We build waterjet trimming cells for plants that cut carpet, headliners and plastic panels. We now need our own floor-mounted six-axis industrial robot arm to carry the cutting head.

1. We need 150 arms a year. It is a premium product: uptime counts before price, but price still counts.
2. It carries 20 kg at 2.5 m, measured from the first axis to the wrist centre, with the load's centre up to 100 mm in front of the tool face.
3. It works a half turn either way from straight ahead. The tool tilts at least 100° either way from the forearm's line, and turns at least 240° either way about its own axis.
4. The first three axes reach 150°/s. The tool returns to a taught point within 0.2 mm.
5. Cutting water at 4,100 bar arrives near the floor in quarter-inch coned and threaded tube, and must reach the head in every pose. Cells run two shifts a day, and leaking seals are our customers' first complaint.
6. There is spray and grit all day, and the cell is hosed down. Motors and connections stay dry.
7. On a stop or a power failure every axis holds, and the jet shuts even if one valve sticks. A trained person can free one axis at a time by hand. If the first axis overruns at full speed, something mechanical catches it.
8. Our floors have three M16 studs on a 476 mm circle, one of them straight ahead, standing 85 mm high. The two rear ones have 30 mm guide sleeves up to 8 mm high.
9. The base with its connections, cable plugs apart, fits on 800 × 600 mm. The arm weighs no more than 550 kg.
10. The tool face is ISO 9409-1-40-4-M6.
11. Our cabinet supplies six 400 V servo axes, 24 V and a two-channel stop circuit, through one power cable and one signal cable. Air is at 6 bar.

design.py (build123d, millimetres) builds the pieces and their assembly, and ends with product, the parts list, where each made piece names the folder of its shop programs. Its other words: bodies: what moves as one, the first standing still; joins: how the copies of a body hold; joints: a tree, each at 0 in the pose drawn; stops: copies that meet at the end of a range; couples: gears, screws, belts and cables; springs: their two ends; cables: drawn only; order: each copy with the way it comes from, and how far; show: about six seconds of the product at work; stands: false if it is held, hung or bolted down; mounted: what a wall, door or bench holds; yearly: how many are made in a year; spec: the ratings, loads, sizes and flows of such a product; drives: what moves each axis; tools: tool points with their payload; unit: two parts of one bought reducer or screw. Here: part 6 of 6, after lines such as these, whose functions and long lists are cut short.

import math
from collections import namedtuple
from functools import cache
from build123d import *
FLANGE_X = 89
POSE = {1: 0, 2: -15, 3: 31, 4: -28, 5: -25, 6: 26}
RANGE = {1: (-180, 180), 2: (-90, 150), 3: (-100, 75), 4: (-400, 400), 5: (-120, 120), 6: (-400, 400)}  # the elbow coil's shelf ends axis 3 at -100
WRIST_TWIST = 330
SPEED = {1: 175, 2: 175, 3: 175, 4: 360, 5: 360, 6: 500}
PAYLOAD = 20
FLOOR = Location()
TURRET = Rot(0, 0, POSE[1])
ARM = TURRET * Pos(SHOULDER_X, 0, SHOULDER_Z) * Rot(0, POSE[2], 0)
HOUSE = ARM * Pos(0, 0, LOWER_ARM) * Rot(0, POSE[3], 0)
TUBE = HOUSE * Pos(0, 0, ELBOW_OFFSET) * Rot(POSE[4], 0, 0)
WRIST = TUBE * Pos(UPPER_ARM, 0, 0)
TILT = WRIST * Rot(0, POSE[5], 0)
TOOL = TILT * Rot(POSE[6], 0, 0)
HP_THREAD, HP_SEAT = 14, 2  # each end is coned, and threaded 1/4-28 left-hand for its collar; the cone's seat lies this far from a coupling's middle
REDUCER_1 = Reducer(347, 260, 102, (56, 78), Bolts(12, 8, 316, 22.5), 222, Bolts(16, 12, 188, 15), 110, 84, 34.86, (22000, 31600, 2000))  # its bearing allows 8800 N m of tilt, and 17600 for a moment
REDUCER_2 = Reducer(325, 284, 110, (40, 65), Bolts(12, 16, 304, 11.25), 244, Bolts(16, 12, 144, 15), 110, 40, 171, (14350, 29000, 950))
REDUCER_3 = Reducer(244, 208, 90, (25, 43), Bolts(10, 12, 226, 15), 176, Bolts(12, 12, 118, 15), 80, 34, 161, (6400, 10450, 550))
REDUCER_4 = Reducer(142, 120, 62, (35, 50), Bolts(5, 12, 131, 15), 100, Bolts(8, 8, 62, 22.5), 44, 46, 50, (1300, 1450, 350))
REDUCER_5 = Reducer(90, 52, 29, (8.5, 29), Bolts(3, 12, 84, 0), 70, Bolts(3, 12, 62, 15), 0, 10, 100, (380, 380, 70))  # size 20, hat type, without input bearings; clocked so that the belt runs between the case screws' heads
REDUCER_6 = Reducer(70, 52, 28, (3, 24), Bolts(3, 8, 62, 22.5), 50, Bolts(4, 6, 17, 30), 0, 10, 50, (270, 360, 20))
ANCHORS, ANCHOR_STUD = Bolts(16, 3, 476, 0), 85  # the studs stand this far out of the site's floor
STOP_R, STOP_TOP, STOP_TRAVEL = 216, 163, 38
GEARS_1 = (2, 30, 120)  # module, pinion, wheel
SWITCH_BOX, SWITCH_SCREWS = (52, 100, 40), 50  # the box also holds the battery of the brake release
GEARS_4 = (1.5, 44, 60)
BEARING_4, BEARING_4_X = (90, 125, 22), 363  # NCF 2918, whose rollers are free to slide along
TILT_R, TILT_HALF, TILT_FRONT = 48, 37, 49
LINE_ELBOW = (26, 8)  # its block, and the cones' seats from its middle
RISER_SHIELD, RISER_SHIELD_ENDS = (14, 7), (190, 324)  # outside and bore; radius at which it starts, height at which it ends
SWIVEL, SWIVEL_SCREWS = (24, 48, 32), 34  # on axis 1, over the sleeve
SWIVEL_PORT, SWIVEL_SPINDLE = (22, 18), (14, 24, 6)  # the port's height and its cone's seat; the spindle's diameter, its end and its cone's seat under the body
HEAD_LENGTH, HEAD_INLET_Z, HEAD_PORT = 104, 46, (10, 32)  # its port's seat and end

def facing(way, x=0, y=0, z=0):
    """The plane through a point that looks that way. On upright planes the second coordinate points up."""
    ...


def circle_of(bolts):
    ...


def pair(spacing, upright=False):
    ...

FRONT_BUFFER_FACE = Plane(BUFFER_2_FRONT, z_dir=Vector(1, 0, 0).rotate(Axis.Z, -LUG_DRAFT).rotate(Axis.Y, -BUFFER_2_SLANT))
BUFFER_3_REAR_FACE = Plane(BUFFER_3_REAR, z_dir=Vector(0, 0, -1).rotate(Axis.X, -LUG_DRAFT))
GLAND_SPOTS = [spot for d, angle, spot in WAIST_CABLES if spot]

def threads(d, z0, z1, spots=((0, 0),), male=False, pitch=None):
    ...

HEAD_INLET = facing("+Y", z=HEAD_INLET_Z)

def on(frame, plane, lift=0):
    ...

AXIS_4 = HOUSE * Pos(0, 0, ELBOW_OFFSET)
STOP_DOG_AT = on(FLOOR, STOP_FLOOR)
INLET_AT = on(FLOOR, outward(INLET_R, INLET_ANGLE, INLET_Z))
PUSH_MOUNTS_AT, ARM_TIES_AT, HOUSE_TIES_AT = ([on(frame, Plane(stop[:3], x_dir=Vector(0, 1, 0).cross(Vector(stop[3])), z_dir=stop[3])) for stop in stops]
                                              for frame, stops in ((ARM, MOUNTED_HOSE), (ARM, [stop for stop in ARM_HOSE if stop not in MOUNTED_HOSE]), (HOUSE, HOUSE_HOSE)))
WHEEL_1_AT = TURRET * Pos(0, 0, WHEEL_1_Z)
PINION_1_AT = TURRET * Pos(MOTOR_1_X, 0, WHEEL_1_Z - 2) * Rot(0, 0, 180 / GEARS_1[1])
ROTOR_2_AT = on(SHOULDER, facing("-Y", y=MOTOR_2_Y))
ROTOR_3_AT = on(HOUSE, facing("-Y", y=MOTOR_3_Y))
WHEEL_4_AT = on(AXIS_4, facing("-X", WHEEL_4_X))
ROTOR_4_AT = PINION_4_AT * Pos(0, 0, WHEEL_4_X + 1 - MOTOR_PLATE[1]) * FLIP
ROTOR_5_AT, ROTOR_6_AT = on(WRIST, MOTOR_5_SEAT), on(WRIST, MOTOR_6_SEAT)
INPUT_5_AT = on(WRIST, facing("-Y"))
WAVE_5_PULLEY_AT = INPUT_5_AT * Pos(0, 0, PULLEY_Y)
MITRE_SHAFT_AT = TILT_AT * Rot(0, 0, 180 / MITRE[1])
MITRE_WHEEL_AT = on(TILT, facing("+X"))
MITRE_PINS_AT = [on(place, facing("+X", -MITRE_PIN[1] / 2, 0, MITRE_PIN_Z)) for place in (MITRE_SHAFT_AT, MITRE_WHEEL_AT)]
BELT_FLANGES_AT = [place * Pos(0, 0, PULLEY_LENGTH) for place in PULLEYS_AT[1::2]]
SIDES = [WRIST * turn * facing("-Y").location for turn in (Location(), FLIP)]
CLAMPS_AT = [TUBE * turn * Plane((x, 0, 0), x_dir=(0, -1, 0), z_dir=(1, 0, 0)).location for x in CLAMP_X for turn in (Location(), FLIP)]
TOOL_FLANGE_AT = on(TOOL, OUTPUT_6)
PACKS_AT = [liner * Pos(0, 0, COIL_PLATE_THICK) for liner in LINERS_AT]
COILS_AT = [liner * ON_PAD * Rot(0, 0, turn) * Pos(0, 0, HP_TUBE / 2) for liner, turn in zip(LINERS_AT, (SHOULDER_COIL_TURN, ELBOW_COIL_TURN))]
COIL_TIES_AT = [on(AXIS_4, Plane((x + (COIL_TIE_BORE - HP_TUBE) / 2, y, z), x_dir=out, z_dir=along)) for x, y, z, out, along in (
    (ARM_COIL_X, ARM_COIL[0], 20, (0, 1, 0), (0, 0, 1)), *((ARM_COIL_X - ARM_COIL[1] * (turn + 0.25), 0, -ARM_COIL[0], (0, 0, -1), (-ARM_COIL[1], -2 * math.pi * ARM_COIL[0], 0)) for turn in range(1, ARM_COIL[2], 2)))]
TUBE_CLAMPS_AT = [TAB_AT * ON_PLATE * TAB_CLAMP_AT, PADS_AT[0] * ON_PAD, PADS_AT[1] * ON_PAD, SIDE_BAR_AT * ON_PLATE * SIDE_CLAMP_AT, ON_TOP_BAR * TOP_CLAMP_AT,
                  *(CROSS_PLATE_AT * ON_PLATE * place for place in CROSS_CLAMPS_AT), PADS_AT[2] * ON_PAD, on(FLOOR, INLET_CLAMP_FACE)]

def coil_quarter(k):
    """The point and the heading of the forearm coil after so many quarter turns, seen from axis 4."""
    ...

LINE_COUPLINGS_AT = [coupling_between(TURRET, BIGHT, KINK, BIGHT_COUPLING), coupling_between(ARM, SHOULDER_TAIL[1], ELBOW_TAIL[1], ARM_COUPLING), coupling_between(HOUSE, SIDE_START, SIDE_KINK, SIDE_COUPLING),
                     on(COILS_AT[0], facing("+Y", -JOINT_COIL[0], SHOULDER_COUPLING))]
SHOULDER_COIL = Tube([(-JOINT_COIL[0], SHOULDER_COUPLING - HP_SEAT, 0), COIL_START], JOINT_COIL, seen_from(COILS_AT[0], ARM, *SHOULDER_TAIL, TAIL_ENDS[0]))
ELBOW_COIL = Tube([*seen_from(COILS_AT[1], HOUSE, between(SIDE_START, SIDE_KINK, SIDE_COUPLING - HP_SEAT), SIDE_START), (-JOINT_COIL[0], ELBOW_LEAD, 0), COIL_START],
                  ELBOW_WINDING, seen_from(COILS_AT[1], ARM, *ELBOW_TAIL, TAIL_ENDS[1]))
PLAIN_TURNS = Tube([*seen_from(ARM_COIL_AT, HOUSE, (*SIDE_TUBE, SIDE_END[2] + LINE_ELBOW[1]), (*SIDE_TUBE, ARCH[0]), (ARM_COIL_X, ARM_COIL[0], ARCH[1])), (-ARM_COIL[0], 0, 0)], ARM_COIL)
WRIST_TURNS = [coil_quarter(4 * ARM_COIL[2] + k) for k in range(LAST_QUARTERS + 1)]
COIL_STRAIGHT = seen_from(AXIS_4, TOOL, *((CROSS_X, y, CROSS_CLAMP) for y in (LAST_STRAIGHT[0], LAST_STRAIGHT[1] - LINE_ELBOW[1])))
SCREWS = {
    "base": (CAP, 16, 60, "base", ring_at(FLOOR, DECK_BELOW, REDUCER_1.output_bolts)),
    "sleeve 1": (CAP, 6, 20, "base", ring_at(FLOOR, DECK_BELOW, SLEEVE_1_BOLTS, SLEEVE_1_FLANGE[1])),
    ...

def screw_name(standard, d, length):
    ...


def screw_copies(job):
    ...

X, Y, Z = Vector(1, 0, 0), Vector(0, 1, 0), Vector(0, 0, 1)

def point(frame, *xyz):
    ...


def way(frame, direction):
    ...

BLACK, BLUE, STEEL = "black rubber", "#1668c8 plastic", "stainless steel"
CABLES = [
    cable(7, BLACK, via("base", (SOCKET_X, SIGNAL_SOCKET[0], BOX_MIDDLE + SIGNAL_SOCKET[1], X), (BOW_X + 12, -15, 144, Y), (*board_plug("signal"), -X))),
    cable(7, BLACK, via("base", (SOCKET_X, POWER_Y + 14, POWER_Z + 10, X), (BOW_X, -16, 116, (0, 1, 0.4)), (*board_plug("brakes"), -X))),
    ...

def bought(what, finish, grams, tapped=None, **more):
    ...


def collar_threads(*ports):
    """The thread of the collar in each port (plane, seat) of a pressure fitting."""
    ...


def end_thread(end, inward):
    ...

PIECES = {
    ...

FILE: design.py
    "Harness junction": bought("modular connector block, 690 V 25 A, keyed", "grey plastic", 140),
    "Brake release box": bought("push-button box, six sunk buttons and a spring-return key switch, 24 V 2 A, with a 24 V 0.3 Ah battery and its charger", "black plastic", 380, threads(4, 0, 10, pair(SWITCH_SCREWS, True))),
    "Solenoid valve": bought("3/2 solenoid valve G1/8, normally shut, 24 V 4 W, 10 bar", "black paint", 110),
    "Exhaust valve": bought("quick-exhaust valve G1/8 with silencer, 10 bar", "black paint", 90),
    "Tube clamp": bought("tube clamp for 6.35 tube", "aluminium", 18),
    **dict.fromkeys(("Line coupling", "Pressure inlet"), bought("coned coupling for 1/4 inch tube, with anti-vibration collet glands, 4100 bar", STEEL, 100, collar_threads((facing("+Z"), HP_SEAT), (facing("-Z"), HP_SEAT)))),
    "Line elbow": bought("coned elbow for 1/4 inch tube, with anti-vibration collet glands, 4100 bar", STEEL, 130, collar_threads((facing("-X"), LINE_ELBOW[1]), (facing("+Z"), LINE_ELBOW[1]))),
    "Riser shield": bought("burst shield for 1/4 inch waterjet tube, 4100 bar: wire-braided hose {} x {} in a smooth polyurethane cover".format(*RISER_SHIELD), BLACK, 110, material="TPU"),
    **{f"Swivel {part}": bought("right-angle waterjet swivel for 1/4 inch tube, 4100 bar", STEEL, grams, holes) for part, grams, holes in (
        ("body", 260, threads(5, 0, 12, pair(SWIVEL_SCREWS, True)) + collar_threads((facing("+Y", z=SWIVEL_PORT[0]), SWIVEL_PORT[1]))), ("spindle", 45, collar_threads((facing("-Z"), SWIVEL_SPINDLE[2]))))},
    **{name: bought("waterjet wrist coil, wound from one 19.6 m length of 1/4 inch tube and stress-relieved, its ends coned and threaded, 4100 bar", STEEL, grams, end_thread(end, inward), material="stainless steel 316")
       for name, grams, end, inward in (("Arm coil", 3710, *PLAIN_TURNS.lead[:2]), ("Arm coil extension", 680, *COIL_STRAIGHT[::-1]))},
    "Cutting head": bought("waterjet cutting head with air-opened, spring-shut valve, 4100 bar", STEEL, 520, collar_threads((HEAD_INLET, HEAD_PORT[0]))),
    **{screw_name(*entry[:3]): {"bought": "{} M{}x{}".format(*entry[:3])} for entry in SCREWS.values()},
}


def named(*pieces):
    """Copies by name; a name without a number is its piece's only copy."""
    return [piece if piece.rpartition("-")[2].isdigit() else f"{piece}-1" for piece in pieces]


def several(piece, *numbers):
    return [f"{piece}-{k}" for k in numbers]


MOTORS = {1: (110, 1), 2: (130, 1), 3: (110, 2), 4: (80, 1), 5: (60, 1), 6: (60, 2)}


def motor(axis, *parts):
    frame, k = MOTORS[axis]
    return [f"Motor {frame} {part}-{k}" for part in parts or ("stator", "rotor", "brake", "encoder")]


def reducer(axis):
    return [f"Reducer {axis} {part}-1" for part in ("case", "output", "input")]


def bearing(place, k=1):
    return [f"{place} bearing {ring} ring-{k}" for ring in ("inner", "outer")]


FIXED = ("stator", "brake", "encoder")
COIL_TIES = several("Coil tie", *range(1, len(COIL_TIES_AT) + 1))
LEAD_SOCKETS, LEAD_PLUGS = several("Lead socket", 1, 2, 3, 4), several("Lead connector", 1, 2, 3, 4)
STUDS, CRUSH_TUBES = several("Anchor stud", 1, 2, 3), several("Crush tube", 1, 2)
BULKHEAD_GLANDS = several("Cable gland", *range(5, 5 + len(GLAND_SPOTS)))
PUSH_MOUNTS, TIES = several("Push-mount tie", *range(1, len(PUSH_MOUNTS_AT) + 1)), several("Cable tie", *range(1, len(ARM_TIES_AT + HOUSE_TIES_AT) + 1))
BODIES = {
    "base": named("Base", "Axis 1 sleeve", "Connector hood", "Hood visor", "Connector plate", "Plate gasket", "Power socket", "Signal socket", "Measuring board", "Reducer 1 output", "Hub dowel-1", "Sleeve O-ring", "Hood gasket", "Air inlet", "Air inlet nut", "Earth bush",
                  "Slinger", "Base cover", "Drain fitting", "Drain cock", "Bulkhead", "Air dump valve", "Stop plate", "Pressure inlet", "Riser", "Riser shield", "Riser cup", "Tube clamp-9", "Swivel spindle")
    + STUDS + several("Anchor washer", 1, 2, 3) + several("Anchor nut", 1, 2, 3)
    + several("Hood post", 1, 2, 3, 4) + several("Standoff", 1, 2, 3, 4) + several("Earth lug", 1, 2) + several("Sleeve bush", 1, 2) + several("Cover post", 1, 2, 3) + BULKHEAD_GLANDS,
    "stop dog": named("Stop dog") + CRUSH_TUBES,
    "turret": named("Turret", "Reducer 1 case", "O-ring 1", "Axis 1 sleeve seal", "Switch bracket", "Brake release box", "Reducer 2 case", "O-ring 2", "Buffer-1", "Buffer-2", "Shoulder bracket", "Shoulder liner", "Coil plate-1", "Joint coil", "Supply tab",
                    "Wheel bearing outer ring", "Turret cable clamp", "Shoulder cable clamp", "Swivel body", "Swivel plate", "Feed tube", "Crossing tube", "Motor 110 O-ring-1", "Motor 130 O-ring")
    + motor(1, *FIXED) + motor(2, *FIXED) + several("Spacer", 1, 2, 3) + several("Plate washer", 1, 2, 3) + several("Tube clamp", 1, 2, 8) + several("Clamp pad", 1, 3) + several("Line coupling", 1, 4),
    "lower arm": named("Lower arm", "Reducer 2 output", "Reducer 3 output", "Hub dowel-2", "Hub dowel-3", "Solenoid valve", "Line coupling-2", "Earth lug-3") + several("Trunk clamp", 1, 2) + PUSH_MOUNTS + TIES[:len(ARM_TIES_AT)],
    "arm house": named("Arm house", "Rear cover", "Nose", "Reducer 3 case", "O-ring 3", "Buffer-3", "Buffer-4", "Nose bearing outer ring", "Nose seal", "Reducer 4 case", "O-ring 4", "Axis 4 motor plate", "Axis 4 sleeve seal", "Harness junction",
                       "Elbow bracket", "Elbow liner", "Coil plate-2", "Clamp pad-2", "Elbow coil", "Side tube", "Line elbow-1", "Arm coil", "Line coupling-3", "Side bar", "Top bar", "Hose plate", "Air manifold", "Motor 110 O-ring-2")
    + motor(3, *FIXED) + motor(4, *FIXED) + several("Cable gland", 1, 2, 3, 4) + named("Small gland") + several("Spacer", 4, 5, 6) + several("Plate washer", 4, 5, 6) + several("Tube clamp", 3, 4, 5) + COIL_TIES
    + named("Flange dowel", "Nose diamond pin-1") + TIES[len(ARM_TIES_AT):],
    "forearm": named("Arm tube", "Tube journal", "Tube end", "Nose bearing inner ring", "Nose seal ring", "Reducer 4 output", "Axis 4 sleeve", "Wrist harness clamp", "Wrist housing", "Wrist socket plate", "Input flange", "Nose diamond pin-2", "Nose diamond pin-3",
                     "Axis 5 belt", "Axis 6 belt", "Reducer 5 case", "Trunnion bearing outer ring", "Trunnion seal")
    + motor(5, *FIXED) + motor(6, *FIXED) + [copy for piece in ("Wrist motor plate", "Wrist gasket", "Wrist cover", "Guard") for copy in several(piece, 1, 2)] + several("Guard clamp", 1, 2, 3, 4)
    + LEAD_SOCKETS + LEAD_PLUGS + several("Clamp post", 1, 2) + several("Shaft bearing outer ring", 5, 6),
    "tilt": named("Tilt housing", "Reducer 5 output", "Wrist diamond pin-3", "Trunnion", "Trunnion bearing inner ring", "Reducer 6 case", "Bearing carrier", "Carrier shim") + several("Shaft bearing outer ring", 1, 2, 3, 4),
    "flange": named("Tool flange", "Reducer 6 output", "Nose diamond pin-4", "Tool adapter", "Cross plate", "Head holder", "Cutting head", "Exhaust valve", "Arm coil extension", "Line elbow-2", "Tool tube") + several("Tube clamp", 6, 7) + several("Wrist diamond pin", 1, 2),
    "input 1": named("Reducer 1 input", "Axis 1 wheel", "Wheel bearing inner ring"),
    "rotor 1": motor(1, "rotor") + named("Axis 1 pinion"),
    "rotor 2": motor(2, "rotor") + named("Reducer 2 input"),
    "rotor 3": motor(3, "rotor") + named("Reducer 3 input"),
    "input 4": named("Reducer 4 input", "Axis 4 wheel"),
    "rotor 4": motor(4, "rotor") + named("Axis 4 pinion"),
    "input 5": named("Reducer 5 input", "Pulley-2", "Pulley key-2", "Belt flange-1", "Shaft spacer-3") + several("Shaft bearing inner ring", 5, 6),
    "rotor 5": motor(5, "rotor") + named("Pulley-1"),
    "input 6": named("Reducer 6 input", "Mitre gear-2", "Gear pin-2") + several("Shaft bearing inner ring", 3, 4) + several("Shaft spacer", 1, 2),
    "mitre shaft": named("Mitre shaft", "Mitre spacer", "Mitre gear-1", "Gear pin-1", "Pulley key-1", "Pulley-4", "Belt flange-2") + several("Shaft bearing inner ring", 1, 2),
    "rotor 6": motor(6, "rotor") + named("Pulley-3"),
}
for job, entry in SCREWS.items():
    BODIES[entry[3]] += screw_copies(job)


def hinge(name, fixed, moving, frame, direction, axis=None):
    limits = {"range": [end - POSE[axis] for end in RANGE[axis]]} if axis else {}
    return {"name": name, "type": "hinge", "on": fixed, "moves": moving, "at": point(frame, 0, 0, 0), "axis": way(frame, direction), **limits}


def put(what, frame=FLOOR, direction=None, travel=0):
    what = named(what) if isinstance(what, str) and what[0] != "@" else [what] if isinstance(what, str) else what
    return {"put": what, **({"from": way(frame, direction), "travel": travel} if direction else {})}


def thread_in(what, *moves):
    """Several straight moves (frame, direction, travel), from its place outward."""
    return {**put(what), "path": [[round(travel * v, 3) for v in way(frame, direction)] for frame, direction, travel in moves]}


def drive_in(*jobs):
    """One step for each set of screws, along their own axis."""
    return [put(screw_copies(job), SCREWS[job][4][0], Z, SCREWS[job][2] + 4) for job in jobs]


def one_by_one(job):
    return [put([copy], place, Z, SCREWS[job][2] + 4) for copy, place in zip(screw_copies(job), SCREWS[job][4])]


def group(name, *steps):
    return {"group": name, "steps": list(steps)}


def o_ring(name):
    return {"put": named(name), "in_place": "opened"}


def wrist_drive(axis, place, pulley, plate):
    return group(f"drive {axis}", put(motor(axis)), put(f"Wrist motor plate-{plate}", place, Z, 30), *drive_in(f"motor {axis}"), put(f"Pulley-{pulley}", place, Z, 25), *drive_in(f"pulley on rotor {axis}"))


def big_drive(axis, place, ring):
    """The input gear is bolted to its motor on the bench, and finds its mesh as the motor goes in."""
    return group(f"drive {axis}", put(motor(axis)), put(ring, place, Z, 70), put(f"Reducer {axis} input", place, Z, 70), *drive_in(f"input gear {axis}"))


def coil_pack(k, side, coil, *more):
    pack, posts = PACKS_AT[k - 1], range(3 * k - 2, 3 * k + 1)
    return group(f"{side.lower()} coil", put(f"{side} bracket"), *more, put(f"{side} liner", pack, Z, 20), put(several("Spacer", *posts), pack, Z, 20), *drive_in(f"liner {k}"), put(f"Clamp pad-{k}", pack, Z, 20),
                 coil, *tube_clamp(k + 1), put(f"Coil plate-{k}", pack, Z, 20), put(several("Plate washer", *posts), pack, Z, 10), *drive_in(f"coil plate {k}"))


def tube_clamp(k):
    return [put(f"Tube clamp-{k}", TUBE_CLAMPS_AT[k - 1], Z, 15), *drive_in(f"tube clamp {k}")]


def line_coupling(k, end=1):
    return put(f"Line coupling-{k}", LINE_COUPLINGS_AT[k - 1], Z * end, 30)


ORDER = [
    group("wheel 1", put("Axis 1 wheel"), put(bearing("Wheel"), TURRET, Z, 20)),
    group("reducer 1", put(reducer(1)), o_ring("O-ring 1"), o_ring("Sleeve O-ring"), put("@wheel 1", TURRET, Z, 20), *drive_in("wheel 1"), put("Hub dowel-1", FLOOR, -Z, 20)),
    group("dog", put("Stop dog"), put("Crush tube-1", FLOOR, -Y, 10), put("Crush tube-2", FLOOR, Y, 10)),
    group("foot", put("Base"), put("@dog", FLOOR, Z, 80), put("Stop plate", FLOOR, Z, 50), *drive_in("stop plate"), put("Drain cock", FLOOR, Y, 35), put("Drain fitting", FLOOR, -Z, 15)),
    group("riser", put("Riser"), {**put("Riser shield"), "along": "Riser-1"}, put("Riser cup", FLOOR, Z, 40), *drive_in("riser cup")),
    group("swivel", put(named("Swivel body", "Swivel spindle")), put("Swivel plate", TURRET, -Z, 30), *drive_in("swivel")),
    group("waist", put("Turret"), put("Axis 1 sleeve seal", TURRET, -Z, 120), put("@reducer 1", TURRET, -Z, 100), *drive_in("case 1"), put("@foot", FLOOR, -Z, 120), *drive_in("base"),
          put("Axis 1 sleeve", FLOOR, -Z, 320), *drive_in("sleeve 1"), put("Sleeve bush-1", FLOOR, -Z, 20), thread_in("Slinger", (FLOOR, Z, 8), (FLOOR, Y, 230)), put("Sleeve bush-2", FLOOR, Z, 20),
          put("Buffer-2", on(TURRET, FRONT_BUFFER_FACE), Z, 20),
          put("Clamp pad-3", TURRET, -Y, 15), put("Crossing tube", TURRET, -Y, 160), *tube_clamp(8), line_coupling(1), line_coupling(4, -1), put("Supply tab", TURRET, Y, 15), *drive_in("tab"),
          thread_in("Feed tube", (LINE_COUPLINGS_AT[0], Z, 28), (TURRET, Y, 200)), *tube_clamp(1), thread_in("@swivel", (TURRET, -Y, 22), (TURRET, -X, 20), (TURRET, Z, 24), (TURRET, -X, 280)), *drive_in("swivel plate"),
          put("@riser", FLOOR, -Z, 360), *tube_clamp(9), put("Pressure inlet", INLET_AT, Z, 30), put(several("Cover post", 1, 2, 3), FLOOR, -Z, 15), put("Base cover", FLOOR, -Z, 25), *drive_in("base cover")),
    put(STUDS), put("@waist", FLOOR, Z, 100), *(thread_in(f"Anchor {piece}-{k}", (FLOOR, Z, 60), (FLOOR, (*spot, 0), 200)) for piece in ("washer", "nut") for k, spot in enumerate(circle_of(ANCHORS), 1)),
    *drive_in("grease 1", "grease 2"),
    group("drive 1", put(motor(1)), put("Motor 110 O-ring-1", TURRET, -Z, 70), put("Axis 1 pinion", TURRET, -Z, 60), *drive_in("pinion 1")), put("@drive 1", TURRET, Z, 100), *drive_in("motor 1"),
    put("Buffer-1", TURRET, Z, 20), put("Turret cable clamp", TURRET, Z, 15), *drive_in("turret clamp"),
    group("reducer 2", put(reducer(2)[:2]), o_ring("O-ring 2"), put("Hub dowel-2", ARM, -Y, 20)), put("@reducer 2", TURRET, -Y, 140), *drive_in("case 2"),
    big_drive(2, ROTOR_2_AT, "Motor 130 O-ring"), put("@drive 2", TURRET, Y, 140), *drive_in("motor 2"),
    put("Lower arm", ARM, -Y, 40), *drive_in("hub 2"), put("Earth lug-3", ARM, -Y, 10), *drive_in("arm earth"), put(PUSH_MOUNTS, ARM, -Y, 15),
    group("reducer 3", put(reducer(3)[:2]), o_ring("O-ring 3"), put("Hub dowel-3", ARM, -Y, 20)),
    group("manifold", put("Hose plate"), put("Air manifold", HOUSE, -X, 20), *drive_in("manifold")),
    big_drive(3, ROTOR_3_AT, "Motor 110 O-ring-2"),
    group("elbow", put("Arm house"), *drive_in("grease 3"), put("@reducer 3", HOUSE, -Y, 140), *drive_in("case 3"), put("@drive 3", HOUSE, Y, 215), *drive_in("motor 3"),
          put("Buffer-3", HOUSE, -Z, 20), put("Buffer-4", on(HOUSE, BUFFER_3_REAR_FACE), Z, 20), put(named("Flange dowel", "Nose diamond pin-1"), HOUSE, X, 15),
          put(several("Cable gland", 1, 2), HOUSE, -Y, 20), put(several("Cable gland", 3, 4) + named("Small gland"), HOUSE, Y, 20), put("@manifold", HOUSE, X, 40), *drive_in("hose plate")),
    put("@elbow", HOUSE, Y, 60), *drive_in("hub 3"), put(several("Trunk clamp", 1, 2), ARM, -Y, 120), *drive_in("trunk clamps"),
    group("tube", put("Arm tube"), put("Tube journal", TUBE, -X, 35), put("Tube end", TUBE, X, 35), put("Nose seal ring", TUBE, -X, 95), put("Nose diamond pin-3", TUBE, -X, 15)),
    group("reducer 4", put(reducer(4)), o_ring("O-ring 4"), put("Axis 4 sleeve", TUBE, X, 140)),
    group("drive 4", put("Axis 4 motor plate"), put("Axis 4 sleeve seal", HOUSE, -X, 15), put(motor(4), HOUSE, -X, 50), *drive_in("motor 4"), put("Axis 4 pinion", HOUSE, X, 40), *drive_in("pinion 4")),
    # The journal is pressed home while the nose is open at the rear, where a sleeve backs the bearing's inner ring
    group("nose", put("Nose"), *drive_in("grease 4 filler", "grease 4 drain"), put(bearing("Nose"), HOUSE, X, 45), put("Nose seal", HOUSE, X, 20), put("@tube", TUBE, X, 100),
          put("@reducer 4", HOUSE, -X, 130), *drive_in("case 4"), put(screw_copies("journal"), TUBE, X, 700),
          put("Axis 4 wheel", HOUSE, -X, 60), *drive_in("wheel 4"), put("@drive 4", HOUSE, -X, 60), *drive_in("motor plate"), put("Harness junction", HOUSE, -X, 20), *drive_in("junction")),
    put("@nose", HOUSE, X, 190), *drive_in("nose"),
    group("input 5", put("Input flange"), put(bearing("Shaft", 5), INPUT_5_AT, -Z, 12), put("Shaft spacer-3", INPUT_5_AT, Z, 20), put(bearing("Shaft", 6), INPUT_5_AT, Z, 15), put("Reducer 5 input", INPUT_5_AT, -Z, 40),
          thread_in("Pulley key-2", (INPUT_5_AT, X, 3), (INPUT_5_AT, Z, 20)), put("Pulley-2", INPUT_5_AT, Z, 25)),
    group("reducer 5", put(reducer(5)[:2]), put("Wrist diamond pin-3", WRIST, Y, 10), put("@input 5", WRIST, -Y, 40), *drive_in("case 5")),
    # The mitre gear is pinned while it is pressed against spacers, inner rings and collar
    group("input 6", put("Bearing carrier"), put(bearing("Shaft", 3), TILT, -X, 12), put("Shaft spacer-2", TILT, X, 15), put(bearing("Shaft", 4), TILT, X, 12), put("Reducer 6 input", TILT, X, 40),
          put("Shaft spacer-1", TILT, -X, 20), put("Mitre gear-2", TILT, -X, 20), put("Gear pin-2", MITRE_PINS_AT[1], Z, 20), put("Carrier shim", TILT, -X, 35)),
    group("reducer 6", put(reducer(6)[:2]), put(several("Wrist diamond pin", 1, 2), TILT, X, 10)),
    group("trunnion", put("Trunnion"), put(bearing("Shaft", 1), TILT, -Y, 12), put("Mitre spacer", TILT, Y, 30), put(bearing("Shaft", 2), TILT, Y, 12), put("Mitre shaft", TILT, -Y, 55), put("Mitre gear-1", TILT, -Y, 20), put("Gear pin-1", MITRE_PINS_AT[0], Z, 20),
          put("Pulley key-1", MITRE_SHAFT_AT, X, 10), put("Pulley-4", TILT, Y, 25), *drive_in("pulley on mitre shaft")),
    wrist_drive(5, ROTOR_5_AT, 1, 1), wrist_drive(6, ROTOR_6_AT, 3, 2),
    group("tilt housing", put("Tilt housing"), put("@input 6", TILT, X, 45), *drive_in("carrier", "grease 6")),
    group("wrist", put("Wrist housing"), put("@tilt housing", WRIST, X, 130), put("@reducer 5", WRIST, -Y, 65), *drive_in("input flange"), put(screw_copies("tilt housing"), TILT, Y, 105),
          put("@reducer 6", TILT, X, 60), *drive_in("case 6"), put("Trunnion seal", WRIST, Y, 40), put(bearing("Trunnion"), WRIST, Y, 35),
          put("@trunnion", WRIST, Y, 75), *drive_in("trunnion"), put("Tool flange", TOOL, X, 15), *drive_in("tool flange"),
          put("@drive 5", WRIST, -Y, 130), put("@drive 6", WRIST, Y, 130), {"put": named("Axis 5 belt", "Axis 6 belt"), "in_place": "wound"}, *drive_in("plate 5", "plate 6"),
          *(step for k, place in enumerate(BELT_FLANGES_AT, 1) for step in (put(f"Belt flange-{k}", place, Z, 10), *drive_in(f"belt flange {k}"))),
          put("Wrist socket plate", WRIST, -X, 15), put(several("Clamp post", 1, 2), WRIST, -X, 15), put(LEAD_SOCKETS, WRIST, -X, 15),
          *(step for k, side in enumerate(SIDES, 1) for step in (put(f"Wrist gasket-{k}", side, Z, 10), put(f"Wrist cover-{k}", side, Z, 10), *drive_in(f"wrist cover {k}"))), put("Nose diamond pin-2", WRIST, -X, 15),
          put(LEAD_PLUGS, WRIST, -X, 15), put("Wrist harness clamp", WRIST, -X, 15), *drive_in("harness clamp")),
    put("@wrist", WRIST, X, 110), *one_by_one("wrist"),
    put("Rear cover", HOUSE, -X, 20), *drive_in("rear cover"),
    group("bulkhead", put("Bulkhead"), put("Air dump valve", FLOOR, X, 15), *drive_in("dump valve"), put(BULKHEAD_GLANDS, FLOOR, -X, 15)), put("@bulkhead", FLOOR, -X, 50), *drive_in("bulkhead"),
    put("Earth lug-1", FLOOR, -X, 10), *drive_in("earth"), put(several("Hood post", 1, 2, 3, 4), FLOOR, -X, 15), put("Hood gasket", FLOOR, -X, 100),
    group("connector plate", put("Connector plate"), put(several("Standoff", 1, 2, 3, 4) + named("Earth bush"), FLOOR, -X, 15), put("Air inlet", FLOOR, -X, 30), put("Air inlet nut", FLOOR, X, 20),
          put("Earth lug-2", FLOOR, X, 10), *drive_in("plate earth"), put("Measuring board", FLOOR, X, 20), *drive_in("board"), put(named("Power socket", "Signal socket"), FLOOR, -X, 30), *drive_in("sockets")),
    put("@connector plate", FLOOR, -X, 40), *drive_in("connector plate"), put("Plate gasket", FLOOR, -X, 40), put("Connector hood", FLOOR, -X, 130), *drive_in("hood"), put("Hood visor", FLOOR, -X, 40), *drive_in("visor"),
    group("brake release", put("Switch bracket"), put("Brake release box", TURRET, X, 20), *drive_in("switch box")), put("@brake release", TURRET, -X, 20), *drive_in("switch bracket"),
    coil_pack(1, "Shoulder", put("Joint coil", PACKS_AT[0], Z, 80), put("Shoulder cable clamp", TURRET, Z, 15), *drive_in("foot clamp")),
    thread_in("@shoulder coil", (COILS_AT[0], -Y, 28), (TURRET, -Y, 240)), *(thread_in([copy], (TURRET, Z, 90), (TURRET, -X, 250)) for copy in screw_copies("shoulder bracket")),
    put("Side bar", HOUSE, -Y, 15), *drive_in("side bar"),
    line_coupling(2), coil_pack(2, "Elbow", put("Elbow coil", PACKS_AT[1], Z, 260)), thread_in("@elbow coil", (LINE_COUPLINGS_AT[1], Z, 28), (HOUSE, -Y, 140)), *drive_in("elbow bracket"),
    line_coupling(3), thread_in("Side tube", (LINE_COUPLINGS_AT[2], Z, 28), (HOUSE, -Y, 60)),
    put("Top bar", HOUSE, Y, 15), *drive_in("top bar"), put("Solenoid valve", ARM, X, 15), *drive_in("valve 1"),
    *(put(f"Guard clamp-{k}", place, X, 70) for k, place in enumerate(CLAMPS_AT, 1)), *drive_in(*(f"guard clamp {k}" for k in (1, 2, 3, 4))),
    *(step for k, side in enumerate(SIDES, 1) for step in (put(f"Guard-{k}", side, Z, 20), *drive_in(f"guard {k}"))),
    group("arm coil", put(named("Arm coil", "Arm coil extension")), put("Line elbow-1", HOUSE, -Z, 25)), put("@arm coil", HOUSE, X, 1000), *tube_clamp(4), *tube_clamp(5),
    # The cross plate passes the coil's end askew, and is then turned behind it
    put("Nose diamond pin-4", TOOL, X, 15), put("Tool adapter", TOOL, X, 15), {**put("Cross plate", TOOL, X, 40), "turn": {"at": point(TOOL, 0, 0, 0), "axis": way(TOOL, X), "angle": -65}},
    put("Head holder", TOOL, X, 15), *drive_in("tool"), put("Line elbow-2", TOOL, Y, 30),
    group("head", put("Cutting head"), put("Tool tube", TOOL, Z, 30)), put("@head", TOOL, X, 90), *drive_in("cutting head"),
    *tube_clamp(6), *tube_clamp(7), put("Exhaust valve", TOOL, Z, 15), *drive_in("valve 2"), {"put": TIES + COIL_TIES, "in_place": "tied"},
]

# rated and peak torque at the joint: the lesser of motor x ratio x 0.8 and the reducer's rating
TORQUE = {1: (890, 2590), 2: (2730, 7800), 3: (1030, 2695), 4: (76, 216), 5: (51, 107), 6: (17, 39)}


def pose(*angles):
    assert abs(angles[3] + angles[5]) <= WRIST_TWIST
    return {f"axis {axis}": angle - POSE[axis] for axis, angle in enumerate(angles, 1)}


product = {
    "name": "Six-axis industrial robot, 20 kg at 2.5 m, dressed for waterjet cutting",
    "yearly": 150,
    "pieces": PIECES,
    "bodies": BODIES,
    "joins": [
        # MAG butt seams, backed by the spigots; the grooves of their preparation are not drawn
        ["Tube journal-1", "Arm tube-1", "weld"], ["Tube end-1", "Arm tube-1", "weld"],
        *([*named(a, b), "press"] for a, b in (
            ("Axis 1 sleeve seal", "Turret"), ("Nose seal", "Nose"), ("Axis 4 sleeve seal", "Axis 4 motor plate"), ("Trunnion seal", "Wrist housing"), ("Earth bush", "Connector plate"),
            ("Wheel bearing inner ring", "Axis 1 wheel"), ("Nose bearing outer ring", "Nose"), ("Nose bearing inner ring", "Tube journal"), ("Nose seal ring", "Tube journal"), ("Trunnion bearing outer ring", "Wrist housing"),
            *((f"Hub dowel-{axis}", f"Reducer {axis} output") for axis in (1, 2, 3)), *((tie, "Lower arm") for tie in PUSH_MOUNTS),
            *zip(["Flange dowel"] + several("Nose diamond pin", 1, 2, 3, 4), ("Arm house", "Arm house", "Wrist housing", "Tube journal", "Tool flange")),
            *zip(several("Wrist diamond pin", 1, 2, 3), ("Reducer 6 output", "Reducer 6 output", "Reducer 5 output")),
            *(both for k in (1, 2) for both in ((f"Gear pin-{k}", f"Mitre gear-{k}"), (f"Sleeve bush-{k}", "Axis 1 sleeve"), *zip(bearing("Shaft", k), ("Mitre shaft", "Trunnion")),
                                             *zip(bearing("Shaft", k + 2), ("Reducer 6 input", "Bearing carrier")), *zip(bearing("Shaft", k + 4), ("Reducer 5 input", "Input flange")))),
            *((f"Standoff-{k}", "Connector plate") for k in (1, 2, 3, 4)))),
        # retaining compound
        ["Axis 4 sleeve-1", "Reducer 4 output-1", "glue"], ["Trunnion bearing inner ring-1", "Trunnion-1", "glue"], *([tube, "Stop dog-1", "glue"] for tube in CRUSH_TUBES),
        # self-adhesive
        ["Hood gasket-1", "Base-1", "glue"],
        *([f"{tube}-1", f"Tube clamp-{k}", "clamp"] for k, tube in ((1, "Feed tube"), (2, "Joint coil"), (3, "Elbow coil"), (4, "Arm coil"), (5, "Arm coil"), (6, "Arm coil extension"), (7, "Tool tube"), (8, "Crossing tube"), (9, "Riser"))),
        *([tie, "Arm coil-1", "tie"] for tie in COIL_TIES),
        *([f"Guard clamp-{k}", "Arm tube-1" if k < 3 else "Tube end-1", "clamp"] for k in (1, 2, 3, 4)),
    ],
    "joints": [
        hinge("axis 1", "base", "turret", TURRET, Z, 1),
        hinge("axis 2", "turret", "lower arm", ARM, Y, 2),
        hinge("axis 3", "lower arm", "arm house", HOUSE, Y, 3),
        hinge("axis 4", "arm house", "forearm", TUBE * Pos(BEARING_4_X, 0, 0), X, 4),
        hinge("axis 5", "forearm", "tilt", TILT, Y, 5),
        hinge("axis 6", "tilt", "flange", TOOL_FLANGE_AT, Z, 6),
        hinge("input 1", "turret", "input 1", WHEEL_1_AT, Z),
        hinge("rotor 1", "turret", "rotor 1", PINION_1_AT, Z),
        hinge("rotor 2", "turret", "rotor 2", ROTOR_2_AT, -Z),
        hinge("rotor 3", "arm house", "rotor 3", ROTOR_3_AT, -Z),
        hinge("input 4", "arm house", "input 4", WHEEL_4_AT, -Z),
        hinge("rotor 4", "arm house", "rotor 4", ROTOR_4_AT, Z),
        hinge("input 5", "forearm", "input 5", WAVE_5_PULLEY_AT, -Z),
        hinge("rotor 5", "forearm", "rotor 5", ROTOR_5_AT, -Z),
        hinge("input 6", "tilt", "input 6", MITRE_WHEEL_AT * Pos(0, 0, TILT_FRONT), Z),
        hinge("mitre shaft", "tilt", "mitre shaft", MITRE_SHAFT_AT * Pos(0, 0, TILT_HALF), Z),
        hinge("rotor 6", "forearm", "rotor 6", ROTOR_6_AT, Z),
        # The dog lies free in its slot: the turret's lug meets it at 172 degrees either way, and has pushed a crush tube to the slot's end at 182
        {"name": "stop dog", "type": "slide", "on": "base", "moves": "stop dog", "at": point(STOP_DOG_AT, 0, 0, 0), "axis": [0, 1, 0], "range": [-STOP_TRAVEL, STOP_TRAVEL]},
    ],
    "stops": [{"joint": "stop dog", "at": end, "between": [tube, "Base-1"]} for end, tube in zip((-STOP_TRAVEL, STOP_TRAVEL), CRUSH_TUBES)],
    "couples": [
        *({"follows": follower, "drive": f"axis {axis}", "ratio": -r.ratio, "between": [f"Reducer {axis} input-1", f"Reducer {axis} {'case' if axis == 1 else 'output'}-1"], "unit": True}
          for axis, (follower, r) in enumerate((("input 1", REDUCER_1), ("rotor 2", REDUCER_2), ("rotor 3", REDUCER_3), ("input 4", REDUCER_4), ("input 5", REDUCER_5), ("input 6", REDUCER_6)), 1)),
        *({"follows": f"rotor {axis}", "drive": f"input {axis}", "ratio": -gears[2] / gears[1], "between": [f"Axis {axis} pinion-1", f"Axis {axis} wheel-1"]} for axis, gears in ((1, GEARS_1), (4, GEARS_4))),
        {"follows": "rotor 5", "drive": "input 5", "between": ["Pulley-1", "Pulley-2"], "belt": "Axis 5 belt-1"},
        {"follows": "mitre shaft", "drive": "input 6", "ratio": -1, "between": ["Mitre gear-1", "Mitre gear-2"]},
        {"follows": "rotor 6", "drive": "mitre shaft", "between": ["Pulley-3", "Pulley-4"], "belt": "Axis 6 belt-1"},
    ],
    # Each coil winds between its two ends
    "springs": [{"copy": f"{coil}-1", "from": [first, point(place, *start)], "to": [second, point(place, *end)]} for coil, place, first, start, second, end in (
        ("Joint coil", COILS_AT[0], "turret", SHOULDER_COIL.lead[0], "lower arm", SHOULDER_COIL.tail[-1]), ("Elbow coil", COILS_AT[1], "arm house", ELBOW_COIL.lead[0], "lower arm", ELBOW_COIL.tail[-1]),
        ("Arm coil", AXIS_4, "arm house", coil_quarter(0)[0], "forearm", WRIST_TURNS[0][0]), ("Arm coil extension", AXIS_4, "forearm", WRIST_TURNS[0][0], "flange", COIL_STRAIGHT[1]))],
    "drives": [{"joint": f"axis {axis}", "by": motor(axis, "stator", "rotor"), "rated": rated, "peak": peak, "speed": SPEED[axis], "brake": True, **({"with": "axis 5"} if axis == 6 else {})} for axis, (rated, peak) in TORQUE.items()],
    "tools": [{"on": "Tool flange-1", "at": point(TOOL, FLANGE_X, 0, 0), "payload_kg": PAYLOAD}],
    "cables": CABLES,
    "order": ORDER,
    "show": [
        {"move": pose(-90, 5, 15, 0, 30, 0), "seconds": 1.4},
        {"move": pose(-50, 38, 12, 0, 40, 30), "seconds": 1},
        {"move": pose(0, 22, 34, 0, 34, 0), "seconds": 1, "steady": True},
        {"move": pose(50, 38, 12, 0, 40, -30), "seconds": 1, "steady": True},
        {"move": pose(92, 10, 15, -60, 35, 0), "seconds": 1},
        {"move": pose(*POSE.values()), "seconds": 1.4},
    ],
    "stands": False,
    "mounted": ["Base-1", *STUDS],
    "spec": {"grams": 494000, "volts": 400, "mates": [["Tool flange-1", "PCD 40"]], "limits": [{"sum": ["axis 4", "axis 6"], "within": WRIST_TWIST}]},
}
